**Background**

Builders of handling gantries buy short air-driven axes through automation dealers and fit them within a day. They need a pneumatic linear drive with its own guided carriage, so that tooling bolts straight to it. We build pneumatic cylinders and sell only through dealers, who expect common fittings and service with hand tools.

**Goals**

- Stroke 300 mm, with 250 N of useful thrust at 6 bar.
- Speed up to 3 m/s in mid-stroke. Outside shock absorbers are allowed at that speed.
- Without outside help, the drive stops 3 kg from 1 m/s and 10 kg from 0.5 m/s at both ends. A fitter adjusts this with a screwdriver, with the drive in place.
- The carriage takes 1,500 N at its table, downwards or to either side.
- Works cost near €260 at 4,000 drives a year.

**Constraints**

- At most 550 mm long, 70 mm wide and 70 mm high over everything, and 3.5 kg.
- Filtered air at 2 to 8 bar from the customer's 5/2 valve. Both hoses connect at one end, to G1/8 threads.
- The table takes the dealers' tooling plates: eight M5 threads, in two rows 12.5 mm apart at 25 mm pitch, around a 15 mm centring recess.
- The drive is held from below by M5 nuts for size 5 profile slots, which dealers stock. It must be possible to add nuts after assembly.
- Customers add their own 24 V position switches with 4 mm round bodies, also after assembly.
- Factory halls, 0 to 60 °C, with dust and light chips.
- We have no means of hardening or grinding steel. Assembly is by hand at one bench.

# The design

## What the numbers ask for

Thrust sets the bore. A 20 mm piston gives 314 mm² × 0.6 MPa = 188 N, which is too little. A 25 mm piston gives 491 × 0.6 = 295 N. I allow about 45 N for seals, bands and wear rings, which leaves 250 N. A 32 mm bore gives 482 N, but only adds width and mass.

The slide weighs about 0.5 kg. Bringing 10 kg to 0.5 m/s within 20 mm takes 10.5 × 0.25 / 0.04 = 66 N. Upright, its weight adds 103 N, still inside 250 N.

The hard case is 1,500 N sideways at the table, because it also tries to roll the carriage.

## Getting force out of a closed barrel

| Choice | Option | Verdict |
|---|---|---|
| Drive | Rod cylinder beside a guide | Body and extended rod each need 300 mm: over 600 mm, limit 550 |
| | Magnets pulling through a closed tube | The yoke surrounds the tube, so a second beam must carry the guide |
| | Slotted barrel, piston joined to the carriage through the slot | Chosen: the barrel is also the beam |
| Guide | Plastic pads on the barrel | 0.15 × 1,500 N = 225 N of friction eats the thrust |
| | Slot on top, a rail on each side | Two ground rails to buy and align |
| | Slot at the side, one rail on top | Chosen: one rail, and the carriage reaches down one side |

The length follows: piston 142 mm, stroke 300 mm, and 9 mm of spigot and buffer at each end make a 460 mm barrel. Two 20 mm caps bring it to 500 mm.

## A barrel that wants to open

The barrel is 42 × 45 mm. Pressure bends its wall around the bore. The stress is highest in the 4.4 mm wall between the bore and the nut slots under the rail. At 8 bar the bending stress on the side away from the slot is 6 × 0.8 × 12.5 × 14.7 × 1.25 / 4.4² ≈ 57 MPa. 6063-T6 carries that: it yields at about 170 MPa, and its fatigue strength of about 70 MPa exceeds the swing of ±29 MPa.

The profile also supplies the air passage, two switch grooves and two size 5 slots underneath. Windows let switches and nuts drop in later. Bore and band seat are finished together after slitting, since slitting lets the section move.

## Two bands and a gap without pressure

The slot is 4.2 mm wide. A polyurethane band closes it from inside, resting on 0.7 mm of ledge at each side. At 8 bar that is 0.8 × 7.6 / 1.4 = 4.3 MPa. Barbed ribs hold it when the chamber is vented.

A 0.15 mm stainless strip on magnets keeps chips out. Bent to an 80 mm radius it sees 193,000 × 0.15 / 160 = 181 MPa.

Both bands stand still. Plastic guides on the driver part them between the two piston seals, where there is no pressure.

## Thrust that pulls off-centre

The driver's web is 3.4 mm thick and 36 mm long. The carriage takes the thrust 17.5 mm above it, so a peak of 340 N twists it with 340 × 17.5 / (36 × 3.4² / 3) ≈ 43 MPa of shear. 6061-T6 yields at about 140 MPa in shear, but each stroke reverses the load. That equals ±74 MPa of tension against a fatigue strength of about 97 MPa, before the notch effect of the 1 mm fillets. The web's life must be calculated, and the web lengthened if it falls short.

The carriage is pushed 29 mm beside and 17.5 mm above the bore, a lever of 34 mm. The wear rings sit 114.5 mm apart, so each takes 340 × 34 / 114.5 ≈ 100 N. That is the price of the side slot.

Steel pads grip the driver's tongue from both ends. They can slide and rock, so small errors between rail and bore hardly load the piston.

## The rail and its 1,500 N

We can't grind, so rail and ball cassettes are bought. The ball rows are 27 mm apart and 13 mm below the table. A side load of 1,500 N therefore adds 1,500 × 13 / 27 = 720 N up and down. Together that is about 1.7 kN on a cassette rated at 6 kN.

The rail lies 1 mm deep in a milled bed, against a shoulder on the slot's side. The bed is 0.15 mm wider than the rail, so every rail goes in. Thirty-six M3 screws pull on steel nut strips.

The back cassette is dowelled. A screw in the carriage's bevel pushes the front one towards the rail to set the preload.

## Stopping in 18 mm

For the last 18 mm a tube on the cap enters a seal in the piston and shuts the main exhaust. The trapped air leaves through a 1.5 mm hole and past a needle.

On a level axis at 6 bar the worst case is 3 kg at 1 m/s: 1.75 J, plus 250 N × 18 mm = 4.5 J from the driving air. That needs 347 N on average, or about 8 bar on the remaining 441 mm². Upright, 10 kg coming down at 0.5 m/s needs 1.3 J / 18 mm + 250 N + 103 N = 426 N, or about 10 bar. With 8 bar supplied, the air drives with 393 − 45 = 348 N and the sum becomes 524 N, or about 12 bar. The peak may be double that, and stronger seals alone won't do: the barrel's wall would see 3 × 57 = 171 MPa, about where 6063-T6 yields. Each cap therefore needs a relief valve that opens at 14 bar, between the 12 bar that the stop takes and the 16 bar that the piston seals stand; barrel, inner band and cushion seal must be recalculated for 16 bar. Capping the peak also lowers the average, so a further sum must show whether 18 mm still suffice or the tube must grow. A polyurethane buffer takes the last contact.

At 3 m/s the bare slide already holds 2.25 J, so fast axes need outside shock absorbers. The carriage has an M5 thread in each end for their stop.

## Air from one end

Two G1/8 ports, 17 mm apart, sit in one cap's end face. One feeds the chamber beside that cap. The other feeds the chamber at the hose-free end through a 4.5 mm passage in the barrel's back wall, so no pipe runs outside. At 3 m/s the air moves at 491 × 3 / 15.9 ≈ 93 m/s there. No cable or hose moves with the carriage.

## Pieces and processes at 4,000 a year

| Piece | Material | Process and what it asks |
|---|---|---|
| Barrel | 6063-T6 | Extruded with the slot bridged, slit, milled, broached, anodised; long features share one section |
| Driver, carriage | 6061-T6 | Extruded, milled, anodised |
| Two caps | A356 | One gravity die casting for both, 1.1 mm stock on milled faces, drafted cores |
| Cushion tube, seal bush | 6061-T6 | Turned in one chucking |
| Needle | Brass C360 | Turned, slotted |
| Piston end, band guide, scraper, clip, rail plug | Acetal | Moulded; no parting line on the piston seal's seat |
| Wear ring, wear strip | Acetal | Turned from tube; sawn strip |
| Buffer | TPU | Moulded, parted on its flat back |
| Nut strip | S235 | Sawn bar, tapped, zinc plated |
| Band retainer | Sintered steel | Pressed with its teeth, tapped |
| Thrust pad | C10C | Cold headed |
| Cover band | Stainless 301 | Punched from edge-rounded strip |
| Rail wiper | Nitrile | Die cut |

The cost aim decides the caps. One mould serves 8,000 castings a year, and only the air holes differ. Seals, magnets, screws, rail, cassettes and inner band are bought.

## Bench order and service

1. Magnet and nut strips go into the barrel.
2. The inner band is led through the finished piston, which then slides in.
3. Carriage, cassettes and rail are joined and preloaded on the bench, then lowered over the driver's tongue.
4. The coupling's play is taken up, and the rail is screwed down and plugged.
5. Caps, band clamps, cover band, scrapers and clips follow.

The needles are set through a notch in each clip. Resetting the preload means lifting off rail and carriage, but the cylinder stays shut. Hex keys and a screwdriver fit every screw, needle and clip; how a dealer changes the seals isn't planned yet.

## Check against the brief

| Target | Verdict |
|---|---|
| Stroke 300 mm | Met: 460 − 18 − 142 |
| 250 N at 6 bar | To be tested: it rests on the 45 N friction estimate |
| 3 m/s | To be tested, with outside shock absorbers |
| Stopping 3 kg and 10 kg | Missed: the peak may near 24 bar, above the piston seals' 16 bar rating; the relief valves must be worked out, then the stop tested |
| Screwdriver adjustment | Met |
| 1,500 N down | Cassettes: met, 750 N each against 6 kN. How far the load closes the slot has still to be worked out |
| 1,500 N towards the slot | To be tested: cassettes and shoulder carry it, but the nut strips must keep the rail from tipping |
| 1,500 N away from the slot | To be tested: screw friction holds the rail, with a stop after 0.15 mm |
| 550 × 70 × 70 mm | Met: 500 × 60 × 62.5 mm |
| 3.5 kg | Met: 3.1 kg |
| Air, hoses at one end, G1/8 | Met; at 2 bar, 98 − 45 = 53 N is left to move the slide; air tightness to be tested |
| Table pattern | Met, but a screw that passes through the 8 mm plate reaches the rail after 0.5 mm; the data sheet must limit its reach to 8 mm |
| M5 nuts, added later | Met; full side load needs eight in each slot, about 420 N each in the far row if shared evenly; the share with the carriage at one end needs calculating |
| Switches, added later | Grooves fit; switching to be tested |
| Dust and 0 to 60 °C | To be tested |
| No grinding, bench assembly | Met: ground parts are bought |
| €260 | Not costed, so quotes are needed before release; the shared casting, single bought guide and extruded profiles serve it |

Two more weak spots stay open. A slotted cylinder always leaks a little along its band; dealers have yet to be asked how much they allow. The band's and buffer's stiffness rest on handbook values, so first samples get a leak test and an end-stop test.

A third is dangerous: without air nothing holds the slide, so an upright axis needs a brake outside, or 10 kg may fall on someone. Our data sheet and manual must therefore forbid upright use without a brake that holds the load when the air fails.

I haven't drawn the relief valves into the model below. Their room in the 20 mm caps and their outlet have still to be worked out, and so has a seat that passes up to 441 mm² × 1 m/s = 0.44 l/s of air at 14 bar before the pressure reaches 16 bar. They hold up release of every drive.

design.py (build123d, millimetres) builds the pieces and their assembly, and ends with product, the parts list, where each made piece names the folder of its shop programs. Its other words: bodies: what moves as one, the first standing still; joins: how the copies of a body hold; joints: a tree, each at 0 in the pose drawn; flexible: thin and springy; stops: copies that meet at the end of a range; order: each copy with the way it comes from, and how far; show: about six seconds of the product at work; stands: false if it is held, hung or bolted down; mounted: what a wall, door or bench holds; bends: pressed aside as the other moves; in_place: wound, tied or threaded where it sits; carries: the load of its use; yearly: how many are made in a year; spec: the ratings, loads, sizes and flows of such a product; drives: what moves each axis; tools: tool points with their payload. Part 1 of 2:

FILE: design.py
"""Rodless pneumatic linear drive with a ball guide: 25 mm bore, 300 mm stroke.

Y runs along the barrel, the slot faces +X and the rail is on top. Most pieces that
aren't round have their origin on the bore's axis; round ones stand on their own Z.
"""
import functools
import math

from build123d import *


# Axis
BORE = 25
STROKE = 300
POSE = 20
LENGTH = STROKE + 200
HEIGHT = 45
CAP_L = 20
BARREL_L = LENGTH - 2 * CAP_L
BARREL_W = 42
SIDE, TOP = BARREL_W / 2, HEIGHT / 2

# Threads: major diameter, pitch, tap drill
M2_5, M3, M4, M5, M8 = (2.5, 0.45, 2.05), (3, 0.5, 2.5), (4, 0.7, 3.3), (5, 0.8, 4.2), (8, 1.25, 6.8)
M4_FINE = (4, 0.5, 3.5)
G18 = (9.728, 0.907, 8.8)  # G1/8 to ISO 228
POINT = 140  # drill point angle
SHUT_OFF = 3  # lean of a moulding's window edges, where the mould's halves shut on each other

# Barrel
CORNER_X, CORNER_Z = 4, 3
SLOT_W = 4.2
SEAT_W, SHOULDER_X, SHOULDER_W, SLOT_LEAD = 7.6, 13.5, 6.4, 0.3  # the inner band's seat: mouth and square shoulders
SNAP_X, SNAP_DEEP, SNAP_RUN, SNAP_TO = 15.5, 0.4, 0.6, 17  # grooves in the slot for the band's barbs
REBATE_W, REBATE_DEEP = 8.4, 1.7
GROOVE_Z, GROOVE_W, GROOVE_DEEP = 9.75, 2.6, 3.5
TIE_X, TIE_Z = 16.25, 17.5  # cap screws
TIES = [(x, z) for x in (TIE_X, -TIE_X) for z in (TIE_Z, -TIE_Z)]
TIE_SLIT, TIE_THREAD = 1.7, 12
BED_DEEP, BED_PLAY = 1, 0.15  # the rail's milled bed; the rail is screwed down against the shoulder on the slot's side
BED_X, BED_Z = -BED_PLAY / 2, TOP - BED_DEEP
NUT_NECK, NUT_LIP, NUT_SLOT_W, NUT_SLOT_H = 3.4, 1.5, 6.4, 3.6  # slots for the nut strips, under the bed
BASE_X, BASE_NECK, BASE_LIP, BASE_W, BASE_DEEP, BASE_BEVEL = 8, 5.1, 1.8, 8.4, 6.3, 2  # profile slot 5, for M5 T-slot nuts
BASE_ENTRY_Y, BASE_ENTRY_L, BASE_ENTRY_W, BASE_ENTRY_DEEP = BARREL_L / 2 - 25, 22, 9, 2.3  # windows through which the nuts drop in
PASSAGE_X, PASSAGE_D = -16.5, 4.5  # air to the near chamber
SWITCH_X, SWITCH_Z, SWITCH_D, SWITCH_NECK = -18.3, 11.5, 4.2, 2.8  # C-slots for 4 mm switches
SWITCH_ENTRY_L, SWITCH_ENTRY_W, SWITCH_ENTRY_DEEP = 40, 4.6, 5  # windows at mid-length through which they drop in
BORE_LEAD = 26  # 30 degree lead-in for the seals; it ends short of the passage's O-ring

# Rail
RAIL_W, RAIL_H = 28, 9  # its height over the barrel
RAIL_L = BARREL_L - 0.4  # rail and nut strips lie between the caps
RAIL_CHAMFER, RACE_LEAD, RACE_LEAD_L = 0.3, 0.6, 3  # lead-ins for the bed, the wipers and the balls
RAIL_ROW, RAIL_PITCH, RAIL_HOLES = 7, 25, 18
RAIL_YS = [(k - (RAIL_HOLES - 1) / 2) * RAIL_PITCH for k in range(RAIL_HOLES)]
RAIL_HOLE_D, RAIL_SINK_D, RAIL_SINK = 3.4, 6, 6.5
BALL_D, BALL_X, BALL_Z = 4, 13.5, TOP + RAIL_H / 2  # loaded ball rows
RACE_D = 4.2  # each raceway is a gothic arch that meets the balls at 45 degrees
RACE_SHIFT = (RACE_D - BALL_D) / 2 / math.sqrt(2)
VEE_HALF, RELIEF_X, RELIEF_W = 3, 11.2, 1
VEE_FOOT = VEE_HALF - (RAIL_W / 2 - RELIEF_X)
PLUG_D, PLUG_H, PLUG_BELOW = 5.8, 3.3, 0.2  # pressed down onto the screw's head
PLUG_RING_D, PLUG_RING_H = 6.3, 0.6  # crush ring
STRIP_W, STRIP_H = 6, 3  # nut strips

# Bands
BAND_BACK, BAND_TOP, KEEL_W, BAND_GROOVE = 14.3, 16.3, SLOT_W - 0.1, 3  # keel and snap ribs
BAND_LIP, BAND_BARB = 0.15, 0.2  # how far each lip presses on the seat and each barb reaches behind its ledge
HEEL_X, HEEL_W = 12.7, SHOULDER_W - 0.2  # the band's heel, from which its thin lips stand out
BAND_END = BARREL_L / 2 + 17
BAND_DIP = 7.8
COVER_W, COVER_T, COVER_X = 8, 0.15, 20.8
COVER_END = BARREL_L / 2 + 10.5
COVER_RISE, COVER_TAKE_UP = 4.8, 2.4
RAMP_FOOT, RAMP_HEAD = 49, 21  # where the driver parts the bands
BAND_R, COVER_R = 45, 80  # their bends; the steel band sees under 200 MPa
FERRITE_W, FERRITE_T = 2, 1.5

# Caps: y = 0 on the face against the barrel
CAP_X, CAP_BEVEL = 25, 7
CAP_DRAFT, CORE_DRAFT, CAP_STOCK = 1, 2.5, 1.1
TIE_SEAT, TIE_POCKET, TIE_SPOT_D, TIE_HOLE_D = 15.5, 8.5, 8, 4.5
MOUNT_HALF, MOUNT_OUT, MOUNT_THREAD = 9.5, 18, 6
MOUNTS = [(x, z) for z in (MOUNT_OUT, -MOUNT_OUT) for x in (MOUNT_HALF, -MOUNT_HALF)] + [(-MOUNT_OUT, z) for z in (-MOUNT_HALF, MOUNT_HALF)]
SPIGOT_D, SPIGOT_L, SPIGOT_LEAD = BORE - 0.1, 6, 0.5
RING_ROOT, RING_W, RING_Y = 22.6, 2, -2.8  # O-ring groove
HUB_D, HUB_CORE, HUB_END = 16, 13.8, 10.5
CORED_Z, CORED_W, CORED_H, CORED_DEEP = 17.6, 12, 4.6, 13  # cored above and below the hub
PASSAGE_SEAT_D, PASSAGE_SEAT = 6.9, 0.8
SHELF_X, SHELF_W = 18.3, 19
CHANNEL_X, CHANNEL_W, CHANNEL_END, CHANNEL_R = BORE / 2, 5.4, 18.5, 2
TAB_X, TAB_W, TAB_FROM = 15, 7.6, CHANNEL_END - CHANNEL_R
CATCH_H, CATCH_DEEP, CATCH_FROM, CATCH_TO = 1.2, 0.5, 4, 15.5  # grooves for the clip
DISC_D = 10  # undercuts are left by a disc of this size
NEEDLE_Y, NEEDLE_Z = 8, 8
NEEDLE_BORE, NEEDLE_BORE_X, NEEDLE_THREAD_X, NEEDLE_ROOM_X = 5, 12, 6.5, 5
NEEDLE_CLEAR_D, NEEDLE_LEAD_D = 6.2, 5.7  # 30 degree lead-in for the O-ring
JET_D, JET_END, BLEED_D, BLEED_X = 2, -0.5, 1.5, 5.5  # throttle holes
RECESS_AT = (-1.5, 3.7)  # joins the throttle to the port
PORT_THREAD, PORT_DEEP = 8, 11
PORT_XS = (4.5, -12.5)  # supply cap's end face, with room for two fittings of 14 across flats
PORT_FACE_D, PORT_Y = 15, CAP_L - 0.3  # sealing faces to ISO 16030
PASSAGE_DEEP = 11.4
GALLERY_Y, GALLERY_DEEP = 7, CHANNEL_X - PASSAGE_X + 0.5  # return cap's cross hole
STOPPER_D, STOPPER_SEAT_D, STOPPER_SEAT, STOPPER_X = 5, 4.92, 4, 9.7  # the ball that shuts it

# Band clamps
RETAINER_FROM, RETAINER_TO, RETAINER_W, EAR_FROM, EAR_W = 1.6, 16, 12.6, 10, 15.4
RIB_W, RIB_H = CHANNEL_W - 0.3, SHELF_X - BAND_BACK - 0.1
TEETH, TOOTH_PITCH, TOOTH_H, TOOTH_ROOT, TOOTH_TIP = 4, 1.4, 0.5, 1.1, 0.3
CLAMP_Y, CLAMP_Z, COVER_SCREW_Y = 13, 5.4, 6
CLAMP_THREAD, CLAMP_SINK = 6.5, 2.8

# Clip
CLIP_W, CLIP_WALL, CLIP_LEG, CLIP_BARB = SHELF_W - 0.2, 1.3, 1, 0.45
CLIP_FOOT, CLIP_CATCH = SHELF_X + 0.1, SHELF_X + CATCH_H + 0.1 - CLIP_BARB
CLIP_LEGS = [(3, 5.2), (11.5, 16)]
CLIP_NOTCH = 4.4

# Cushion
TUBE_D, TUBE_BORE, TUBE_L, TUBE_NECK, TUBE_NECK_L = 8, 5, 25.5, 7, 2  # it shuts the main exhaust over the last 18 mm
TUBE_TIP_D, TUBE_TIP_L, TUBE_SHANK = 6.6, 2, HUB_D + 0.04
BUFFER_D, BUFFER_WEB, BUFFER_H = 16.5, 1.9, 3
NEEDLE_TOP = 17.3
NEEDLE_L, NEEDLE_HEAD_D, NEEDLE_HEAD_L = 14.3, NEEDLE_BORE - 0.1, 4.2
NEEDLE_GROOVE_D, NEEDLE_GROOVE_W, NEEDLE_GROOVE_Z = 3.15, 1.6, -2.4
NEEDLE_RELIEF_D, NEEDLE_THREAD_FROM, NEEDLE_THREAD_TO = 3.2, -5.4, -9.4
NEEDLE_STEM_D, NEEDLE_TIP_D, NEEDLE_CONE = 2.4, 1, 2.8
NEEDLE_SLOT_W, NEEDLE_SLOT = 1, 1

# Driver
CARRIAGE_L = 105
END = CARRIAGE_L / 2
FRONT = 35  # outer face of driver and carriage
BLOCK_X, BLOCK_W, BLOCK_BEVEL = 21.8, 16, 1.5
CORE_D, CORE_BORE, CORE_SEAT = 23.4, 18, 17
WEB_T, WEB_END, WEB_IN, WEB_OUT, WEB_R = 3.4, 18, 8.8, 24.5, 1
TUNNEL_W, TUNNEL_IN, TUNNEL_X = 8.8, 3, 27.5
POCKET_FROM, POCKET_TO = 9, 23.5  # centres of the band pockets' round ends
TONGUE_X, TONGUE_L, TONGUE_TOP = 24, 54, 21.5
FACE_HOLES = (12.5, 40)
DIMPLE = 1  # takes the band guide's barb
WEAR_Z, WEAR_W, WEAR_DEEP = 6.2, 1.4, 1.6
WEAR_PLAY = 0.3
SCRAPER_T, SCRAPER_W, SCRAPER_X, SCRAPER_SCREW_X, SCRAPER_THREAD = 2.5, 15, 21.4, 30.8, 6.5
LIP_W, LIP_L, LIP_T, LIP_ROOT, LIP_TIP = 7.6, 7, 0.9, 22.6, COVER_X + COVER_T - 0.1
GUIDE_FROM, GUIDE_TO, GUIDE_T, PRONG = 10, 30, BAND_GROOVE - 0.3, 1
SHOE_AT, SHOE_SIZE, FIN_XS, FIN_Y, FIN_SIZE = (16.5, 24), (4.4, 10), (10, 22.7), 19.8, (1.8, 3)

# Piston end: z = 0 on the driver's end face
SHANK_D, SHANK_L = CORE_BORE - 0.1, CORE_SEAT - 0.5
RING_SEAT_D, RING_SEAT_L = 21, 9.5
FLANGE_D, FLANGE_TOP = 24.4, 12
CUP_SEAT_D, CUP_H, HEAD_L = 19, 3.25, 16
MOUTH_D, MOUTH_L, ROOM_D, ROOM_FLOOR = 15, 8, 13.4, -6
MAGNET_D, MAGNET_H, MAGNET_FLOOR = 12, 4, -7.6
PIN_D, PIN_L, PIN_Z, PIN_WALL, PIN_SLOT = 3, 22, -13.3, 0.6, 0.36
WEAR_RING_D, WEAR_RING_BORE, WEAR_RING_L = BORE - 0.1, RING_SEAT_D + 0.15, RING_SEAT_L - 0.2
SCARF_W, SCARF_ANGLE = 2, 30
BUSH_D, BUSH_T, BUSH_SLEEVE, BUSH_L, BUSH_BORE = 23.5, 2.5, MOUTH_D + 0.08, 7.5, 9
BUSH_GROOVE_D, BUSH_GROOVE_TOP, BUSH_GROOVE_W = 12, 1.5, 4
BARB_D, BARB_Z, BARB_GROOVE_D, BARB_GROOVE_W = 15.6, -5.2, 15.8, 3

# Carriage
BACK, TABLE, UNDER, BEVEL = -25, 40, 32, 8
SKIRT_X, SKIRT_Z, SKIRT_BEVEL, LEDGE_Z, NEST_X = 23, 9, 2.5, 22.5, 25.5
SEAT_TO, SEAT_RELIEF = SKIRT_X - 0.6, 0.6  # the cassettes' milled seat runs out in a relief
NOTCH_L, NOTCH_TOP = TONGUE_L + 1, TONGUE_TOP + 1
TEE_X, TEE_NECK, TEE_LIP, TEE_W, TEE_H = 19.25, 3.2, 1.2, 6.2, 2.2  # for DIN 562 M3 square nuts
TABLE_HOLES = [(x, y) for x in (-6.25, 6.25) for y in (-37.5, -12.5, 12.5, 37.5)]
CENTRING_D, CENTRING_DEEP = 15, 2
STOP_Z, STOP_THREAD = (TABLE + UNDER) / 2, 8  # M5 in each end, for a shock absorber's stop
COUPLING_X, COUPLING_Z, COUPLING_THREAD, COUPLING_SINK = 29, 17.5, 20, 10
THRUST_D, THRUST_L = 6.6, 8.5
PRELOAD_AT, PRELOAD_WAY = (FRONT - BEVEL / 2, 0, TABLE - BEVEL / 2), (1, 0, 1)  # sets the front cassette before its screws are tightened
PRELOAD_DEEP, PRELOAD_SINK_D, PRELOAD_SINK, PRELOAD_L = 11, 7.5, 2, 6

# Ball cassettes: origin in the middle of the loaded row
CASSETTE_L, RETURN_L, CASSETTE_IN, CASSETTE_OUT, CASSETTE_LOW = 76, 12, 0.9, 11.4, 4.1
CASSETTE_BEVEL, TURN_R, BALLS = 2.2, 4.25, 42
CASSETTE_SCREWS, CASSETTE_DOWELS, CASSETTE_SEAT = [13 * (k - 2.5) for k in range(6)], (-26, 26), -2.4
DOWEL_D, DOWEL_L, DOWEL_SEAT_D = 3, 10, 2.99  # pressed into the cassette
DOWEL_HOLE_D, DOWEL_SLOT_W, DOWEL_SLOT_L = 3.03, 3.05, 4  # in the carriage, before anodising
WIPER_T, WIPER_PRESS, NIPPLE_X = 2, 0.2, TEE_X - BALL_X

UP = (Align.CENTER, Align.CENTER, Align.MIN)
DOWN = (Align.CENTER, Align.CENTER, Align.MAX)
CUT = Mode.SUBTRACT


def across(y):
    """The plane square to the barrel at y; it faces -Y."""
    return Plane.XZ.offset(-y)


def facing(at, way):
    """A place whose Z points along way."""
    return Plane(origin=at, z_dir=way).location


def span(u0, u1, v0, v1):
    """Corners of a rectangle between limits."""
    (u0, u1), (v0, v1) = sorted((u0, u1)), sorted((v0, v1))
    return [(u0, v0), (u1, v0), (u1, v1), (u0, v1)]


def strip(u0, u1, width, at=0):
    """Corners of a rectangle from u0 to u1, centred on at."""
    return span(u0, u1, at - width / 2, at + width / 2)


def mirrored(half):
    """Corners of an outline that is the same on both sides of its first axis."""
    return [*[(u, -v) for u, v in half], *reversed(half)]


def turned(profile):
    """A solid of revolution about Z from (radius, z) corners."""
    with BuildPart() as part:
        with BuildSketch(Plane.XZ):
            Polygon(*profile, align=None)
        revolve(axis=Axis.Z)
    return part.part


def tip(d):
    """Height of a drill's point."""
    return d / 2 / math.tan(math.radians(POINT / 2))


def drilled(d, depth):
    """A blind hole down from z = 0."""
    return turned([(0, 0), (d / 2, 0), (d / 2, -depth), (0, -depth - tip(d))])


def pilot_depth(thread, depth):
    return depth + 2 * thread[1]


def tapped(thread, depth, sink=None, pilot=None):
    """A countersunk, tapped hole down from z = 0."""
    major, _, drill = thread
    sink, pilot = sink or major + 0.6, pilot or pilot_depth(thread, depth)
    return turned([(0, 0), (sink / 2, 0), (major / 2, (major - sink) / 2), (major / 2, -depth),
                   (drill / 2, -depth), (drill / 2, -pilot), (0, -pilot - tip(drill))])


# ---------------------------------------------------------------- barrel and rail

def on_bore(z):
    """The point of the bore at z, on the slot's side."""
    return math.sqrt(BORE ** 2 / 4 - z ** 2), z


def bore_section():
    """The bore with the inner band's seat."""
    with BuildSketch() as section:
        Circle(BORE / 2)
        Polygon(*mirrored([on_bore(SEAT_W / 2), (SHOULDER_X, SHOULDER_W / 2), (SHOULDER_X, SLOT_W / 2 + SLOT_LEAD),
                           (SHOULDER_X + SLOT_LEAD, SLOT_W / 2)]), align=None)
    return section.sketch


def barrel_section():
    with BuildSketch() as section:
        half = [(SIDE - CORNER_X, -TOP), (SIDE, CORNER_Z - TOP), (SIDE, TOP - CORNER_Z), (SIDE - CORNER_X, TOP)]
        Polygon(*half, *[(-x, -z) for x, z in half], align=None)
        fillet(section.vertices(), 1)
        add(bore_section(), mode=CUT)
        Polygon(*strip(0, SIDE, SLOT_W), align=None, mode=CUT)
        flank, floor = SLOT_W / 2, SLOT_W / 2 + SNAP_DEEP
        Polygon(*mirrored([(SNAP_X, flank), (SNAP_X + SNAP_RUN, floor), (SNAP_TO - SNAP_DEEP, floor), (SNAP_TO, flank)]), align=None, mode=CUT)
        Polygon(*strip(SIDE - REBATE_DEEP, SIDE, REBATE_W), align=None, mode=CUT)
        with Locations((PASSAGE_X, 0)):
            Circle(PASSAGE_D / 2, mode=CUT)
        with Locations((SIDE, GROOVE_Z), (SIDE, -GROOVE_Z)):
            RectangleRounded(2 * GROOVE_DEEP, GROOVE_W, 0.6, mode=CUT)
        with Locations(*TIES):
            Circle(M4[2] / 2, mode=CUT)
        for x, z in TIES:
            Polygon(*strip(x, math.copysign(SIDE, x), TIE_SLIT, z), align=None, mode=CUT)
        for way in (1, -1):
            with Locations((SWITCH_X, way * SWITCH_Z)):
                Circle(SWITCH_D / 2, mode=CUT)
            Polygon(*strip(-SIDE, SWITCH_X, SWITCH_NECK, way * SWITCH_Z), align=None, mode=CUT)
            Polygon(*span(way * RAIL_ROW - NUT_NECK / 2, way * RAIL_ROW + NUT_NECK / 2, BED_Z - NUT_LIP, TOP), align=None, mode=CUT)
            with Locations((way * RAIL_ROW, BED_Z - NUT_LIP - NUT_SLOT_H / 2)):
                RectangleRounded(NUT_SLOT_W, NUT_SLOT_H, 0.4, mode=CUT)
            with Locations(Pos(way * BASE_X, -TOP) * Rot(Z=90)):
                Polygon(*mirrored([(0, BASE_NECK / 2), (BASE_LIP, BASE_NECK / 2), (BASE_LIP, BASE_W / 2), (BASE_DEEP - BASE_BEVEL, BASE_W / 2),
                                   (BASE_DEEP, BASE_W / 2 - BASE_BEVEL)]), align=None, mode=CUT)
    return section.sketch


def make_barrel():
    with BuildPart() as barrel:
        with BuildSketch(across(0)):
            add(barrel_section())
        extrude(amount=BARREL_L / 2, both=True)
        for way in (1, -1):
            with Locations(*[facing((x, way * BARREL_L / 2, z), (0, way, 0)) for x, z in TIES]):
                Hole(M4[0] / 2, TIE_THREAD)
            with Locations(facing((0, way * BARREL_L / 2, 0), (0, way, 0))):
                Cone(BORE / 2, BORE_LEAD / 2, (BORE_LEAD - BORE) / 2 * math.sqrt(3), align=DOWN, mode=CUT)
        with Locations((BED_X, 0, BED_Z)):
            Box(RAIL_W + BED_PLAY, BARREL_L, BED_DEEP, align=UP, mode=CUT)
        with BuildSketch(Plane.XY.offset(-TOP)), GridLocations(2 * BASE_X, 2 * BASE_ENTRY_Y, 2, 2):
            SlotOverall(BASE_ENTRY_L, BASE_ENTRY_W, rotation=90)
        extrude(amount=BASE_ENTRY_DEEP, mode=CUT)
        with BuildSketch(Plane.YZ.offset(-SIDE)), Locations((0, SWITCH_Z), (0, -SWITCH_Z)):
            SlotOverall(SWITCH_ENTRY_L, SWITCH_ENTRY_W)
        extrude(amount=SWITCH_ENTRY_DEEP, mode=CUT)
    return barrel.part


def gothic_arch():
    """The groove of rail and cassette, about a ball's centre; both flanks bear on the ball's -X side."""
    with BuildSketch() as arch:
        with Locations((RACE_SHIFT, RACE_SHIFT)):
            Circle(RACE_D / 2)
        with Locations((RACE_SHIFT, -RACE_SHIFT)):
            Circle(RACE_D / 2, mode=Mode.INTERSECT)
    return arch.sketch


def raceway():
    with BuildSketch() as groove:
        with Locations((BALL_X, 0)):
            add(gothic_arch())
        Polygon((RAIL_W / 2, -VEE_HALF), (RAIL_W / 2, VEE_HALF), (RELIEF_X, VEE_FOOT), (RELIEF_X, -VEE_FOOT), align=None)
        Polygon(*strip(RELIEF_X, BALL_X, RELIEF_W), align=None)
    return groove.sketch


def make_rail():
    # Bought with the cassettes, hardened and form-ground. Its origin lies between the ball rows.
    with BuildPart() as rail:
        with Locations((0, 0, RAIL_H / 2)):
            Box(RAIL_W, RAIL_L, RAIL_H + BED_DEEP, align=DOWN)
        chamfer(rail.edges(), RAIL_CHAMFER)
        with BuildSketch(across(0)):
            for angle in (0, 180):
                add(raceway(), rotation=angle)
        extrude(amount=RAIL_L / 2, both=True, mode=CUT)
        with Locations(*[facing((x, way * RAIL_L / 2, 0), (0, way, 0)) for x in (BALL_X, -BALL_X) for way in (1, -1)]):
            Cone(BALL_D / 2 - 0.1, BALL_D / 2 + RACE_LEAD, RACE_LEAD_L, align=DOWN, mode=CUT)
        with Locations((0, 0, RAIL_H / 2)), GridLocations(2 * RAIL_ROW, RAIL_PITCH, 2, RAIL_HOLES):
            CounterBoreHole(RAIL_HOLE_D / 2, RAIL_SINK_D / 2, RAIL_SINK)
    return rail.part


def make_nut_strip():
    with BuildPart() as nut:
        with BuildSketch(across(0)):
            RectangleRounded(STRIP_W, STRIP_H, 0.3)
        extrude(amount=RAIL_L / 2, both=True)
        with GridLocations(0, RAIL_PITCH, 1, RAIL_HOLES):
            Hole(M3[0] / 2)
    return nut.part


def make_rail_plug():
    r, ring = PLUG_D / 2, PLUG_RING_D / 2
    return turned([(0, 0), (ring, 0), (ring, -PLUG_RING_H), (r, -2 * PLUG_RING_H), (r, 0.5 - PLUG_H), (r - 0.3, -PLUG_H), (0, -PLUG_H)])


# ---------------------------------------------------------------- bands

def band_path(x, offset, end, radius):
    """A band's line, pushed aside by offset where the driver stands."""
    with BuildLine() as path:
        FilletPolyline((x, -end), (x, POSE - RAMP_FOOT), (x + offset, POSE - RAMP_HEAD),
                       (x + offset, POSE + RAMP_HEAD), (x, POSE + RAMP_FOOT), (x, end), radius=radius)
    return path.wire()


def band_section():
    # Air presses it on the seat's square shoulders; the keel keeps it from folding, and two barbed ribs hold it in when there is no air.
    # The air also bends its lips onto the seat's flanks, so they follow as the slot spreads.
    keel, crest = KEEL_W / 2, SLOT_W / 2 + BAND_BARB
    lead = SLOT_W / 2 + SLOT_LEAD - keel
    with BuildSketch() as section:
        Polygon(*mirrored([on_bore(SEAT_W / 2 + BAND_LIP), (HEEL_X, HEEL_W / 2), (SHOULDER_X, HEEL_W / 2),
                           (SHOULDER_X, keel + lead), (SHOULDER_X + lead, keel),
                           (SNAP_X - 0.1, keel), (SNAP_X + 0.25, crest), (BAND_TOP, keel - 0.1), (BAND_TOP, BAND_GROOVE / 2),
                           (BAND_BACK, BAND_GROOVE / 2)]), align=None)
        Circle(BORE / 2, mode=CUT)
    return section.sketch


def make_inner_band():
    # A straight extrusion, cut from the reel; it is drawn as the driver bends it. Two steel cords in the keel hold its length
    with BuildPart() as band:
        with BuildSketch(across(-BARREL_L / 2)):
            add(band_section())
        sweep(path=band_path(SHOULDER_X, -BAND_DIP, BARREL_L / 2, BAND_R))
        with BuildSketch():  # the ends are pared to the keel for the clamps; the cut lips butt on the caps
            for way in (1, -1):
                Polygon(*span(CHANNEL_X, BAND_BACK, way * BARREL_L / 2, way * BAND_END), align=None)
        extrude(amount=KEEL_W / 2, both=True)
    return band.part


def make_cover_band():
    with BuildPart() as band:
        with BuildSketch(across(-COVER_END)):
            Polygon(*strip(COVER_X, COVER_X + COVER_T, COVER_W), align=None)
        sweep(path=band_path(COVER_X + COVER_T / 2, COVER_RISE, COVER_END, COVER_R))
        with BuildSketch(Plane.YZ.offset(COVER_X)):  # slots, to pull out the slack
            with Locations(*[(way * (BARREL_L / 2 + COVER_SCREW_Y), 0) for way in (1, -1)]):
                SlotCenterToCenter(COVER_TAKE_UP, RAIL_HOLE_D)
        extrude(amount=1, both=True, mode=CUT)
    return band.part


def retainer_outline():
    with BuildSketch() as outline:
        Polygon(*strip(RETAINER_FROM, RETAINER_TO, RETAINER_W), align=None)
        Polygon(*strip(EAR_FROM, RETAINER_TO, EAR_W), align=None)
        fillet(outline.vertices(), 0.6)
        for way in (1, -1):  # open screw slots leave the clip's legs room to spring
            SlotCenterPoint((CLAMP_Y, way * EAR_W / 2), (CLAMP_Y, way * CLAMP_Z), M2_5[0] + 0.4, mode=CUT)
    return outline.sketch


def retainer_teeth():
    """They bite into the inner band's tail, between the two screws."""
    with BuildPart() as teeth:
        with BuildSketch(Plane.XZ), Locations((CLAMP_Y, -RIB_H)), GridLocations(TOOTH_PITCH, 0, TEETH, 1):
            Polygon((-TOOTH_ROOT / 2, 0), (-TOOTH_TIP / 2, -TOOTH_H), (TOOTH_TIP / 2, -TOOTH_H), (TOOTH_ROOT / 2, 0), align=None)
        extrude(amount=RIB_W / 2, both=True)
    return teeth.part


def make_band_retainer():
    # Its edge lies over the needle's head, which therefore can't be screwed right out.
    with BuildPart() as retainer:
        with BuildSketch():
            add(retainer_outline())
        extrude(amount=COVER_X - SHELF_X)
        with BuildSketch():  # the rib reaches down the band's channel
            Polygon(*strip(RETAINER_FROM, RETAINER_TO, RIB_W), align=None)
        extrude(amount=-RIB_H)
        add(retainer_teeth())
        with Locations((COVER_SCREW_Y, 0)):
            Hole(M3[0] / 2)
    return retainer.part


# ---------------------------------------------------------------- caps

def core_pin(depth, wide, high=None):
    """A drafted core with a rounded tip, from the parting into the cap; round if it has one size."""
    with BuildPart() as pin:
        with BuildSketch(across(-CAP_STOCK)):
            if high:
                RectangleRounded(wide, high, 1.6)
            else:
                Circle(wide / 2)
        extrude(amount=-depth, taper=CORE_DRAFT)
        fillet(pin.edges().group_by(Axis.Y)[-1], 0.6)
    return pin.part


def tie_pocket(x, z):
    """A cap screw's place, with X pointing out of the corner."""
    return Pos(x, z) * Rot(Z=math.copysign(70 if x > 0 else 135, z))


def cap_cores():
    """The hollows that are cast in from the barrel's side."""
    hub = Pos(0, -SPIGOT_L, 0) * core_pin(SPIGOT_L + CAP_STOCK + HUB_END, HUB_CORE)
    return [hub, *[Pos(0, 0, z) * core_pin(CORED_DEEP, CORED_W, CORED_H) for z in (CORED_Z, -CORED_Z)]]


@functools.cache
def cap_casting():
    """The gravity die casting that both caps are machined from."""
    with BuildPart() as cap:
        with BuildSketch(across(-CAP_STOCK)) as outline:
            upper = [(CAP_X, TOP - CAP_BEVEL), (CAP_X - CAP_BEVEL, TOP), (CORNER_X - SIDE, TOP), (-SIDE, TOP - CORNER_Z)]
            Polygon(*upper, *[(x, -z) for x, z in reversed(upper)], align=None)
            fillet(outline.vertices(), 2.5)
        extrude(amount=-(CAP_L + 2 * CAP_STOCK), taper=CAP_DRAFT)
        with BuildSketch(across(-CAP_STOCK)):
            Circle(SPIGOT_D / 2 + CAP_STOCK + 0.2)
        extrude(amount=SPIGOT_L, taper=2)
        fillet(cap.edges().filter_by(GeomType.CIRCLE).sort_by(SortBy.LENGTH)[-1], 1.5)
        with BuildSketch(across(CAP_L + CAP_STOCK)) as trough:
            Polygon(*strip(SHELF_X + CAP_STOCK, CAP_X + 5, SHELF_W - 2 * CAP_STOCK), align=None)
            fillet(trough.vertices(), 2.2)
        extrude(amount=CAP_L + 2 * CAP_STOCK, taper=1.5, mode=CUT)
        # Screw pockets, open at the corners
        for x, z in TIES:
            with BuildSketch(across(CAP_L + CAP_STOCK)):
                with Locations(tie_pocket(x, z)):
                    SlotCenterPoint((TIE_POCKET, 0), (0, 0), TIE_POCKET)
            extrude(amount=CAP_L - TIE_SEAT, taper=CORE_DRAFT, mode=CUT)
        add(cap_cores(), mode=CUT)
    return cap.part


@functools.cache
def cap_without_ports():
    with BuildPart() as cap:
        add(cap_casting())
        split(bisect_by=across(CAP_L))  # the outer face is milled flat for ports and feet
        # Joint face, spigot with its O-ring groove, and the tube's seat
        r, near, far = SPIGOT_D / 2, -RING_Y - RING_W / 2, -RING_Y + RING_W / 2
        with Locations(facing((0, 0, 0), (0, -1, 0))):
            add(turned([(HEIGHT, 0), (HEIGHT, CAP_L), (0, CAP_L), (0, 0), (HUB_D / 2, 0), (HUB_D / 2, SPIGOT_L - SPIGOT_LEAD),
                        (HUB_D / 2 + SPIGOT_LEAD, SPIGOT_L), (r - SPIGOT_LEAD, SPIGOT_L), (r, SPIGOT_L - SPIGOT_LEAD),
                        (r, far), (RING_ROOT / 2, far), (RING_ROOT / 2, near), (r, near), (r, 0)]), mode=CUT)
        with Locations(across(0)):
            with Locations(*TIES):
                Hole(TIE_HOLE_D / 2)
            with Locations((PASSAGE_X, 0)):
                Hole(PASSAGE_SEAT_D / 2, PASSAGE_SEAT)
        with BuildSketch(across(CAP_L)), Locations(*[tie_pocket(x, z) for x, z in TIES]):
            SlotCenterPoint((TIE_SPOT_D, 0), (0, 0), TIE_SPOT_D)
        extrude(amount=CAP_L - TIE_SEAT, mode=CUT)
        with Locations(*[facing((x, CAP_L, z), (0, 1, 0)) for x, z in MOUNTS]):
            add(tapped(M3, MOUNT_THREAD), mode=CUT)
        # Shelf for the clip, channel for the inner band
        with BuildSketch(across(CAP_L)):
            Polygon(*strip(SHELF_X, CAP_X, SHELF_W), align=None)
        extrude(amount=CAP_L, mode=CUT)
        with BuildSketch(Plane.YZ.offset(TAB_X)) as notch:  # the band's tail is pulled through here and trimmed; the clip's tab then shuts it
            Polygon(*strip(TAB_FROM, 2 * CAP_L, TAB_W), align=None)
            fillet(notch.vertices(), CHANNEL_R)
        extrude(amount=SHELF_X - TAB_X, mode=CUT)
        with BuildSketch(Plane.YZ.offset(CHANNEL_X)) as channel:
            Polygon(*strip(-SPIGOT_L, CHANNEL_END, CHANNEL_W), align=None)
            fillet(channel.vertices(), CHANNEL_R)
        extrude(amount=SHELF_X - CHANNEL_X, mode=CUT)
        with BuildSketch(Plane.YZ.offset(SHELF_X)) as catch:
            Polygon(*strip(CATCH_FROM - DISC_D / 2, CATCH_TO + DISC_D / 2, SHELF_W + 2 * CATCH_DEEP), align=None)
            fillet(catch.vertices(), DISC_D / 2)
        extrude(amount=CATCH_H, mode=CUT)
        with Locations(Plane.YZ.offset(SHELF_X)):
            with Locations((CLAMP_Y, CLAMP_Z), (CLAMP_Y, -CLAMP_Z)):
                add(tapped(M2_5, CLAMP_THREAD, sink=CLAMP_SINK), mode=CUT)
            # Throttle: chamber, bleed hole, needle, jet, recess, port
            with Locations((NEEDLE_Y, NEEDLE_Z)):
                Hole(NEEDLE_BORE / 2, SHELF_X - NEEDLE_BORE_X)
                Cylinder(NEEDLE_CLEAR_D / 2, CAP_X - SHELF_X, align=UP, mode=CUT)
                Cone(NEEDLE_BORE / 2, NEEDLE_LEAD_D / 2, (NEEDLE_LEAD_D - NEEDLE_BORE) / 2 * math.sqrt(3), align=DOWN, mode=CUT)
                Hole(M4_FINE[0] / 2, SHELF_X - NEEDLE_THREAD_X)
                add(drilled(M4_FINE[2], SHELF_X - NEEDLE_ROOM_X), mode=CUT)
                add(drilled(JET_D, SHELF_X - JET_END), mode=CUT)
        with Locations(facing((BLEED_X, -SPIGOT_L, NEEDLE_Z), (0, -1, 0))):
            add(drilled(BLEED_D, SPIGOT_L + NEEDLE_Y), mode=CUT)
        with BuildSketch(across(NEEDLE_Y)):
            with Locations(RECESS_AT):
                Circle(DISC_D / 2)
        extrude(amount=RING_W / 2, both=True, mode=CUT)
    return cap.part


def make_supply_cap():
    # Two G1/8 ports: one into the cushion tube, one into the barrel's passage
    with BuildPart() as cap:
        add(cap_without_ports())
        with Locations(*[facing((x, PORT_Y, 0), (0, 1, 0)) for x in PORT_XS]):
            Cylinder(PORT_FACE_D / 2, CAP_L - PORT_Y, align=UP, mode=CUT)
            add(tapped(G18, PORT_THREAD, pilot=PORT_DEEP), mode=CUT)
        with Locations(facing((PASSAGE_X, 0, 0), (0, -1, 0))):
            add(drilled(PASSAGE_D, PASSAGE_DEEP), mode=CUT)
    return cap.part


def make_return_cap():
    # A cross hole joins the barrel's passage to the cushion tube; a pressed ball shuts it under the band
    with BuildPart() as cap:
        add(cap_without_ports())
        with Locations(facing((CHANNEL_X, GALLERY_Y, 0), (1, 0, 0))):
            add(drilled(PASSAGE_D, GALLERY_DEEP), mode=CUT)
            Cylinder(STOPPER_SEAT_D / 2, STOPPER_SEAT, align=DOWN, mode=CUT)
        with Locations(facing((PASSAGE_X, 0, 0), (0, -1, 0))):
            add(drilled(PASSAGE_D, PASSAGE_DEEP), mode=CUT)
    return cap.part


def clip_block():
    with BuildPart() as block:
        with BuildSketch(Plane.YZ.offset(CLIP_CATCH)):
            Polygon(*strip(0, CAP_L, CLIP_W), align=None)
        extrude(amount=CAP_X - CLIP_CATCH, taper=1)
        fillet(block.edges().group_by(Axis.X)[-1].filter_by(Axis.Z), 1)
    return block.part


def clip_hollow():
    """The room between the end walls; four spring legs are left standing."""
    gaps, ceiling = [CLIP_WALL, *[y for leg in CLIP_LEGS for y in leg], CAP_L - CLIP_WALL], CAP_X - CLIP_WALL
    rooms = [(strip(gaps[0], gaps[-1], CLIP_W - 2 * CLIP_LEG), ceiling, 1),
             *[(strip(a, b, CLIP_W + 2), ceiling, SHUT_OFF) for a, b in zip(gaps[::2], gaps[1::2])],
             (strip(-1, 2 * CLIP_WALL, CLIP_W + 2), SIDE + 0.1, SHUT_OFF)]  # the inner wall clears the cover band
    with BuildPart() as hollow:
        for room, top, draft in rooms:
            with BuildSketch(Plane.YZ.offset(CLIP_CATCH)):
                Polygon(*room, align=None)
            extrude(amount=top - CLIP_CATCH, taper=draft)
    return hollow.part


def make_clip():
    half, rise = CLIP_W / 2, CAP_X - CLIP_CATCH
    with BuildPart() as clip:
        add(clip_block())
        with BuildSketch(across(CAP_L / 2)):  # the barbs' backs slope at 45 degrees, so a screwdriver levers the clip off
            Polygon((CLIP_CATCH, half - CLIP_LEG), (CLIP_CATCH + CLIP_BARB + 0.1, half - 0.1), (CLIP_CATCH, half + CLIP_BARB), align=None)
            mirror(about=Plane.XZ)
        extrude(amount=CAP_L / 2 - 2 * CLIP_WALL, both=True)
        add(clip_hollow(), mode=CUT)
        with BuildSketch(across(CAP_L)):
            Polygon(*strip(CLIP_FOOT, CLIP_CATCH, CLIP_W), align=None)
        extrude(amount=CLIP_WALL)
        with BuildSketch(Plane.YZ.offset(CLIP_FOOT)):
            Polygon(*strip(CAP_L - CLIP_WALL, CAP_L, TAB_W - 0.2), align=None)
        extrude(amount=TAB_X + 0.1 - CLIP_FOOT, taper=1)
        for start, stop in CLIP_LEGS:  # the barbs' noses
            with BuildSketch(across(stop)):
                Polygon((CLIP_FOOT, half - CLIP_LEG), (CLIP_CATCH, half - CLIP_LEG), (CLIP_CATCH, half + CLIP_BARB),
                        (CLIP_CATCH - 0.15, half + CLIP_BARB), (CLIP_FOOT, half), align=None)
                mirror(about=Plane.XZ)
            extrude(amount=stop - start)
        with BuildSketch(Plane.YZ.offset(CAP_X)):  # a screwdriver reaches the needle here
            SlotCenterPoint((NEEDLE_Y, half), (NEEDLE_Y, NEEDLE_Z), CLIP_NOTCH)
        extrude(amount=-rise, mode=CUT)
    return clip.part


def make_cushion_tube():
    bore, shank, neck, nose = TUBE_BORE / 2, TUBE_SHANK / 2, TUBE_NECK / 2, TUBE_D / 2
    return turned([(bore, -SPIGOT_L), (shank - 0.4, -SPIGOT_L), (shank, 0.4 - SPIGOT_L), (shank, 0), (neck, 0), (neck, TUBE_NECK_L),
                   (nose, TUBE_NECK_L), (nose, TUBE_L - TUBE_TIP_L), (TUBE_TIP_D / 2, TUBE_L), (bore, TUBE_L)])


def make_buffer():
    # Air passes between the pads, so the return stroke starts on the whole piston.
    with BuildPart() as buffer:
        Cylinder(BUFFER_D / 2, BUFFER_WEB, align=UP)
        Hole(TUBE_NECK / 2)
        with BuildSketch(Plane.XY.offset(BUFFER_WEB)):
            Circle(BUFFER_D / 2)
            Circle(BUSH_BORE / 2 + 0.5, mode=CUT)
            for angle in (0, 90):
                Rectangle(2 * BUFFER_D, 3, rotation=angle, mode=CUT)
        extrude(amount=BUFFER_H - BUFFER_WEB)
    return buffer.part


def make_needle():
    head, groove, relief, major, stem = (d / 2 for d in (NEEDLE_HEAD_D, NEEDLE_GROOVE_D, NEEDLE_RELIEF_D, M4_FINE[0], NEEDLE_STEM_D))
    upper, lower = NEEDLE_GROOVE_Z + NEEDLE_GROOVE_W / 2, NEEDLE_GROOVE_Z - NEEDLE_GROOVE_W / 2
    with BuildPart() as needle:
        add(turned([(0, 0), (head - 0.2, 0), (head, -0.2), (head, upper), (groove, upper), (groove, lower), (head, lower),
                    (head, -NEEDLE_HEAD_L), (relief, -NEEDLE_HEAD_L), (relief, NEEDLE_THREAD_FROM), (major, NEEDLE_THREAD_FROM),
                    (major, NEEDLE_THREAD_TO + major - relief), (relief, NEEDLE_THREAD_TO), (stem, NEEDLE_THREAD_TO),
                    (stem, NEEDLE_CONE - NEEDLE_L), (NEEDLE_TIP_D / 2, -NEEDLE_L), (0, -NEEDLE_L)]))
        Box(2 * NEEDLE_BORE, NEEDLE_SLOT_W, NEEDLE_SLOT, align=DOWN, mode=CUT)
    return needle.part


# ---------------------------------------------------------------- piston

def driver_section():
    half = BLOCK_W / 2
    with BuildSketch() as section:
        Circle(CORE_D / 2)
        Polygon(*strip(0, FRONT, WEB_T), align=None)
        Polygon((BLOCK_X, -half), (FRONT - BLOCK_BEVEL, -half), (FRONT, BLOCK_BEVEL - half), (FRONT, TONGUE_TOP),
                (TONGUE_X, TONGUE_TOP), (TONGUE_X, half), (BLOCK_X, half), align=None)
        fillet([corner for corner in section.vertices() if math.isclose(abs(corner.Y), WEB_T / 2, abs_tol=0.01)], WEB_R)
        with Locations(((TUNNEL_IN + WEB_IN) / 2, 0)):  # tunnels for the inner band and the cover band
            RectangleRounded(WEB_IN - TUNNEL_IN, TUNNEL_W - 0.4, 1, mode=CUT)
        Polygon(*strip(WEB_OUT, TUNNEL_X, TUNNEL_W), align=None, mode=CUT)
        for z in (WEAR_Z, -WEAR_Z):
            Polygon(*strip(BLOCK_X, BLOCK_X + WEAR_DEEP, WEAR_W, z), align=None, mode=CUT)
    return section.sketch


def make_driver():
    with BuildPart() as driver:
        with BuildSketch(across(END)):
            add(driver_section())
        extrude(amount=END)
        with BuildSketch(across(END)):  # room for both bands to part
            SlotCenterPoint(((POCKET_FROM + POCKET_TO) / 2, 0), (POCKET_TO, 0), TUNNEL_W)
        extrude(amount=END - WEB_END, mode=CUT)
        with BuildSketch(Plane.XY.offset(BLOCK_W / 2)):
            Polygon(*span(BLOCK_X, FRONT, TONGUE_L / 2, END), align=None)
        extrude(amount=TONGUE_TOP, mode=CUT)
        with Locations(facing((0, END, 0), (0, 1, 0))):
            CounterSinkHole(CORE_BORE / 2, CORE_BORE / 2 + 0.3, CORE_SEAT, counter_sink_angle=90)
        with Locations(facing((SCRAPER_SCREW_X, END, 0), (0, 1, 0))):
            add(tapped(M3, SCRAPER_THREAD), mode=CUT)
        with Locations((0, END + PIN_Z, 0)):
            Hole(PIN_D / 2)
        with Locations(Plane.YZ.offset(FRONT)):
            with Locations(*[(y, 0) for y in FACE_HOLES]):
                Hole(M3[0] / 2, FRONT - TUNNEL_X)
            with Locations((FACE_HOLES[0], 0)):
                add(drilled(M3[2], FRONT - WEB_OUT + DIMPLE), mode=CUT)
        mirror(about=Plane.XZ)
    return driver.part


def make_band_guide():
    inner, outer, back, barb = WEB_IN - 0.05, WEB_OUT + 0.05, WEB_END, FACE_HOLES[0]
    low, high = BAND_BACK - BAND_DIP + 0.1, outer + PRONG  # the inner ramp runs between the band's ribs
    run = (GUIDE_TO - RAMP_HEAD + 1) / (RAMP_FOOT - RAMP_HEAD)
    with BuildPart() as guide:
        with BuildSketch() as fork:
            Polygon((low, GUIDE_FROM), (inner, GUIDE_FROM), (inner, back), (outer, back), (outer, GUIDE_FROM),
                    (high, GUIDE_FROM), (high, RAMP_HEAD - 1), (high - run * COVER_RISE, GUIDE_TO),
                    (low + run * BAND_DIP, GUIDE_TO), (low, RAMP_HEAD - 1), align=None)
            for x, radius in ((low, BAND_R), (high, COVER_R)):
                fillet(fork.vertices().sort_by_distance((x, RAMP_HEAD - 1, 0))[0], radius)
            fillet(fork.vertices().group_by(Axis.Y)[-1], 2)
        extrude(amount=GUIDE_T / 2, both=True)
        with BuildSketch():
            Polygon((outer, barb - 0.9), (outer, barb + 0.9), (outer - 0.5, barb + 0.9), (outer - 0.5, barb + 0.3), align=None)
        extrude(amount=0.75, both=True)
        with BuildSketch(), Locations(SHOE_AT):  # the shoes run in the slot and keep the driver's web off its flanks
            RectangleRounded(*SHOE_SIZE, 2)
        extrude(amount=SLOT_W / 2 - 0.1, both=True)
        with BuildSketch(), Locations(*[(x, FIN_Y) for x in FIN_XS]):  # the fins centre it in the driver's pocket
            RectangleRounded(*FIN_SIZE, 0.5)
        extrude(amount=TUNNEL_W / 2 - 0.1, both=True, taper=1)
    return guide.part


def under_lip():
    """The arch through which the cover band leaves the scraper."""
    reach, lean = SCRAPER_T + LIP_L, math.tan(math.radians(SHUT_OFF))
    with BuildPart() as arch:
        with BuildSketch():
            Polygon((0, 0), (LIP_ROOT + 0.1, 0), (LIP_ROOT, SCRAPER_T), (LIP_TIP, reach), (0, reach), align=None)
        extrude(amount=SCRAPER_W / 2, both=True)
        with BuildSketch(Plane.YZ):  # it widens toward the driver
            Polygon(*mirrored([(0, TUNNEL_W / 2 + SCRAPER_T * lean), (reach, TUNNEL_W / 2 - LIP_L * lean)]), align=None)
        extrude(amount=FRONT, mode=Mode.INTERSECT)
    return arch.part


def make_scraper():
    with BuildPart() as scraper:
        with BuildSketch(across(SCRAPER_T)) as plate:
            Polygon(*strip(SCRAPER_X, FRONT, SCRAPER_W), align=None)
            fillet(plate.vertices().group_by(Axis.X)[-1], 1)
        extrude(amount=SCRAPER_T)
        with BuildSketch():  # the springy lip wipes the cover band and presses it back on its magnets
            Polygon((LIP_ROOT, SCRAPER_T), (LIP_ROOT + 1.3 * LIP_T, SCRAPER_T), (LIP_TIP + LIP_T, SCRAPER_T + LIP_L), (LIP_TIP, SCRAPER_T + LIP_L), align=None)
        extrude(amount=LIP_W / 2, both=True)
        add(under_lip(), mode=CUT)
        with BuildSketch(across(0)):  # key in the driver's tunnel
            Polygon(*strip(WEB_OUT + 0.5, TUNNEL_X - 0.7, TUNNEL_W - 0.3), align=None)
        extrude(amount=2.5)
        with Locations(facing((SCRAPER_SCREW_X, SCRAPER_T, 0), (0, 1, 0))):
            CounterSinkHole(RAIL_HOLE_D / 2, 3.36, counter_sink_angle=90)  # for ISO 10642 M3
    return scraper.part


def make_wear_strip():
    with BuildPart() as wear:
        Box(BLOCK_X + WEAR_DEEP - SIDE - WEAR_PLAY, CARRIAGE_L - 0.4, WEAR_W - WEAR_PLAY, align=(Align.MAX, Align.CENTER, Align.CENTER))
    return wear.part


def piston_end_moulding(stock=0):
    """stock is left in the mouth for boring."""
    draft, pocket = 0.15, MAGNET_D / 2 + 0.15
    return turned([(0, MAGNET_FLOOR), (pocket, MAGNET_FLOOR), (pocket + draft, -SHANK_L), (SHANK_D / 2 - draft - 0.5, -SHANK_L),
                   (SHANK_D / 2 - draft, 0.5 - SHANK_L), (SHANK_D / 2, 0), (RING_SEAT_D / 2 - draft, 0), (RING_SEAT_D / 2, RING_SEAT_L),
                   (FLANGE_D / 2, RING_SEAT_L), (FLANGE_D / 2, FLANGE_TOP), (CUP_SEAT_D / 2, FLANGE_TOP), (CUP_SEAT_D / 2, HEAD_L - 0.3),
                   (CUP_SEAT_D / 2 - 0.3, HEAD_L), (MOUTH_D / 2 - stock, HEAD_L), (MOUTH_D / 2 - 2 * stock, HEAD_L - MOUTH_L),
                   (ROOM_D / 2, HEAD_L - MOUTH_L), (ROOM_D / 2 - draft, ROOM_FLOOR), (0, ROOM_FLOOR)])


def make_piston_end():
    with BuildPart() as end:
        add(piston_end_moulding())
        with Locations((0, 0, HEAD_L - MOUTH_L)):  # takes the seal bush's barb
            Cylinder(BARB_GROOVE_D / 2, BARB_GROOVE_W, align=UP, mode=CUT)
        with Locations(facing((0, 0, PIN_Z), (0, 1, 0))):
            Hole(PIN_D / 2)
    return end.part


def make_wear_ring():
    with BuildPart() as ring:
        Cylinder(WEAR_RING_D / 2, WEAR_RING_L, align=UP)
        chamfer(ring.edges().filter_by(GeomType.CIRCLE), 0.5)
        Hole(WEAR_RING_BORE / 2)
        with Locations((-BORE / 2, 0, WEAR_RING_L / 2)):  # the scarf gap takes up its growth with warmth and damp
            Box(BORE / 2, SCARF_W, BORE, rotation=(SCARF_ANGLE, 0, 0), mode=CUT)
    return ring.part


def make_seal_bush():
    # The sleeve is airtight in the piston end; the barb holds it there once the plastic has relaxed.
    bore, groove, sleeve, low = BUSH_BORE / 2, BUSH_GROOVE_D / 2, BUSH_SLEEVE / 2, BUSH_GROOVE_TOP - BUSH_GROOVE_W
    return turned([(bore, -BUSH_L), (sleeve - 0.4, -BUSH_L), (BARB_D / 2, BARB_Z - 0.4), (BARB_D / 2, BARB_Z), (sleeve, BARB_Z), (sleeve, 0),
                   (BUSH_D / 2, 0), (BUSH_D / 2, BUSH_T - 0.5), (BUSH_D / 2 - 0.5, BUSH_T), (bore, BUSH_T), (bore, BUSH_GROOVE_TOP),
                   (groove, BUSH_GROOVE_TOP), (groove, low), (bore, low)])


# ---------------------------------------------------------------- carriage

def carriage_section():
    with BuildSketch() as section:
        Polygon((BACK, TABLE), (BACK, UNDER), (SEAT_TO, UNDER), (SEAT_TO + SEAT_RELIEF, UNDER + SEAT_RELIEF), (NEST_X, UNDER + SEAT_RELIEF),
                (NEST_X, LEDGE_Z), (SKIRT_X, LEDGE_Z), (SKIRT_X, SKIRT_Z + SKIRT_BEVEL), (SKIRT_X + SKIRT_BEVEL, SKIRT_Z),
                (FRONT, SKIRT_Z), (FRONT, TABLE - BEVEL), (FRONT - BEVEL, TABLE), align=None)
        fillet(section.vertices().group_by(Axis.X)[-1].sort_by(Axis.Y)[-1], 2)
        fillet(section.vertices().group_by(Axis.Y)[0], 0.4)
        with Locations((TEE_X, TABLE), (-TEE_X, TABLE)):
            Rectangle(TEE_NECK, 2 * TEE_LIP, mode=CUT)
            with Locations((0, -TEE_LIP - TEE_H / 2)):
                RectangleRounded(TEE_W, TEE_H, 0.4, mode=CUT)
    return section.sketch

def make_carriage():
    row, through = BALL_X + TURN_R, TABLE - TEE_LIP - TEE_H / 2 - UNDER
    with BuildPart() as carriage:
        with BuildSketch(across(0)):
            add(carriage_section())
        extrude(amount=END, both=True)
        with Locations((COUPLING_X, 0, NOTCH_TOP)):
            Box(FRONT, NOTCH_L, NOTCH_TOP, align=DOWN, mode=CUT)
        with Locations((0, 0, TABLE)):
            Hole(CENTRING_D / 2, CENTRING_DEEP)
            with Locations(*TABLE_HOLES):
                CounterSinkHole(M5[0] / 2, M5[0] / 2 + 0.3, counter_sink_angle=90)
        for way in (1, -1):
            with Locations(facing((COUPLING_X, way * END, COUPLING_Z), (0, way, 0))):
                add(tapped(M8, COUPLING_THREAD, sink=COUPLING_SINK, pilot=END - NOTCH_L / 2 + 1), mode=CUT)
            with Locations(facing((0, way * END, STOP_Z), (0, way, 0))):
                add(tapped(M5, STOP_THREAD), mode=CUT)
        with Locations(facing(PRELOAD_AT, PRELOAD_WAY)):
            CounterBoreHole(M5[0] / 2, PRELOAD_SINK_D / 2, PRELOAD_SINK, PRELOAD_DEEP)
        # Cassette screws and dowels
        with Locations(*[(x, y, UNDER) for x in (row, -row) for y in CASSETTE_SCREWS]):
            Hole(M3[0] / 2, through)
        # Only the back cassette is dowelled; the front one shifts 0.2 each way on its screws until they are tightened.
        with Locations((-row, CASSETTE_DOWELS[0], UNDER)):
            Hole(DOWEL_HOLE_D / 2, through)
        with BuildSketch(Plane.XY.offset(UNDER)), Locations((-row, CASSETTE_DOWELS[1])):  # the slot takes up the scatter of the dowels' distance
            SlotOverall(DOWEL_SLOT_L, DOWEL_SLOT_W, rotation=90)
        extrude(amount=through, mode=CUT)
    return carriage.part


def thrust_pad_profile():
    # The crowned back rocks on the screw; the flat face slides on the driver's tongue.
    r = THRUST_D / 2
    return [(0, 0), (r - 0.4, 0), (r, 0.4), (r, THRUST_L - 1), (r - 1, THRUST_L - 0.4), (1, THRUST_L), (0, THRUST_L)]


def make_thrust_pad():
    return turned(thrust_pad_profile())


def wiper_outline():
    with BuildSketch() as outline:
        edge = RAIL_W / 2 - BALL_X - WIPER_PRESS
        Polygon((edge, -CASSETTE_LOW), (CASSETTE_OUT, -CASSETTE_LOW), (CASSETTE_OUT, CASSETTE_LOW), (edge, CASSETTE_LOW),
                (edge, VEE_HALF), (edge - 2, VEE_HALF - 2), (edge - 2, 2 - VEE_HALF), (edge, -VEE_HALF), align=None)
        Circle(BALL_D / 2 + WIPER_PRESS)
    return outline.sketch


def make_rail_wiper():
    with BuildPart() as wiper:
        with BuildSketch():
            add(wiper_outline())
        extrude(amount=WIPER_T)
        with Locations((NIPPLE_X, 0)):
            Hole(M3[0] / 2 + 0.1)
    return wiper.part


# ---------------------------------------------------------------- bought parts

def ball_track():
    with BuildSketch() as track:
        SlotCenterToCenter(CASSETTE_L, 2 * TURN_R, rotation=90)
    return track.sketch.wire()


def cassette_section(top):
    with BuildSketch() as section:
        Polygon((CASSETTE_IN, -CASSETTE_LOW), (CASSETTE_OUT, -CASSETTE_LOW), (CASSETTE_OUT, top), (CASSETTE_IN, top),
                (CASSETTE_IN, 2.9), (-0.5, 1.5), (-0.5, -1.5), (CASSETTE_IN, -2.9), align=None)
        add(gothic_arch(), rotation=180, mode=CUT)
        with Locations((2 * TURN_R, 0)):
            Circle(RACE_D / 2, mode=CUT)
    return section.sketch


def make_cassette():
    with BuildPart() as body:
        with BuildSketch(across(0)):
            add(cassette_section(UNDER - BALL_Z))
        extrude(amount=CASSETTE_L / 2, both=True)
        chamfer(body.edges().filter_by(Axis.Y).group_by(Axis.Z)[-1].sort_by(Axis.X)[-1], CASSETTE_BEVEL)
        with Locations(*[facing((TURN_R, y, -CASSETTE_LOW), (0, 0, -1)) for y in CASSETTE_SCREWS]):
            CounterBoreHole(RAIL_HOLE_D / 2, 3, CASSETTE_LOW + CASSETTE_SEAT)
        with Locations(*[(TURN_R, y) for y in CASSETTE_DOWELS]):
            Hole(DOWEL_SEAT_D / 2)
    return body.part


def make_ball_return():
    with BuildPart() as cap:
        with BuildSketch():
            Polygon(*strip(CASSETTE_IN, CASSETTE_OUT, 2 * CASSETTE_LOW), align=None)
        extrude(amount=RETURN_L)
        with Locations(facing((TURN_R, 0, 0), (0, 1, 0))):
            Torus(TURN_R, RACE_D / 2, mode=CUT)
        with Locations((NIPPLE_X, 0, RETURN_L)):
            CounterBoreHole(0.6, M3[0] / 2, 4.8, depth=RETURN_L - TURN_R)
    return cap.part


def make_ball_chain():
    track = ball_track()
    with BuildPart() as chain:
        with BuildSketch():
            SlotCenterToCenter(CASSETTE_L, 2 * TURN_R + 1, rotation=90)
            SlotCenterToCenter(CASSETTE_L, 2 * TURN_R - 1, rotation=90, mode=CUT)
        extrude(amount=0.5, both=True)
        with Locations(*[track @ (k / BALLS) for k in range(BALLS)]):
            Sphere(BALL_D / 2)
    return chain.part


def make_grease_nipple():
    with BuildPart() as nipple:
        with BuildSketch():
            RegularPolygon(2.5, 6, major_radius=False)
        extrude(amount=1.5)
        Cylinder(M3[0] / 2, 6, align=DOWN)
        with Locations((0, 0, 1.5)):
            CounterSinkHole(0.6, 1.7, counter_sink_angle=90)
    return nipple.part


def socketed(profile, top, key, depth):
    """A screw from its profile, with a hexagon socket."""
    with BuildPart() as screw:
        add(turned(profile))
        with BuildSketch(Plane.XY.offset(top)):
            RegularPolygon(key / 2, 6, major_radius=False)
        extrude(amount=-depth, mode=CUT)
    return screw.part


def shank(d, length):
    return [(0, -length), (0.39 * d, -length), (d / 2, 0.11 * d - length)]


def make_cap_screw(d, length):
    head, key = {2.5: (4.5, 2), 3: (5.5, 2.5), 4: (7, 3)}[d]
    return socketed([*shank(d, length), (d / 2, 0), (head / 2, 0), (head / 2, 0.9 * d), (0.45 * head, d), (0, d)], d, key, 0.55 * d)


def make_button_screw(length):
    return socketed([*shank(3, length), (1.5, 0), (2.85, 0), (2.85, 0.25), (2.6, 0.66), (1.3, 1.65), (0, 1.65)], 1.65, 2, 1.1)


def make_sunk_screw(length):
    return socketed([*shank(3, length), (1.5, -1.86), (3.36, 0), (0, 0)], 0, 2, 1.3)


def make_set_screw(d, length, key):
    return socketed([*shank(d, length), (d / 2, -0.06 * d), (0.44 * d, 0), (0, 0)], 0, key, 0.4 * length)


def make_pin(d, length):
    with BuildPart() as pin:
        Cylinder(d / 2, length, align=UP)
        chamfer(pin.edges().filter_by(GeomType.CIRCLE), 0.2)
    return pin.part


def make_spring_pin():
    with BuildPart() as pin:
        Cylinder(PIN_D / 2, PIN_L, align=UP)
        chamfer(pin.edges().filter_by(GeomType.CIRCLE), PIN_WALL / 2)
        Hole(PIN_D / 2 - PIN_WALL)
        with Locations((0, -PIN_D / 2, 0)):
            Box(PIN_SLOT, PIN_D, PIN_L, align=UP, mode=CUT)
    return pin.part


def make_ball(d):
    with BuildPart() as ball:
        Sphere(d / 2)
    return ball.part


def make_o_ring(bore, cord):
    with BuildPart() as ring:
        Torus((bore + cord) / 2, cord / 2)
    return ring.part


def make_cup_seal():
    a, b = CUP_SEAT_D / 2, BORE / 2
    return turned([(a + 0.1, 0), (b - 0.3, 0), (b + 0.3, CUP_H - 0.4), (b - 0.5, CUP_H), (b - 1.2, 1.4), (a + 1.2, 1.4),
                   (a + 0.5, CUP_H), (a - 0.2, CUP_H - 0.4)])
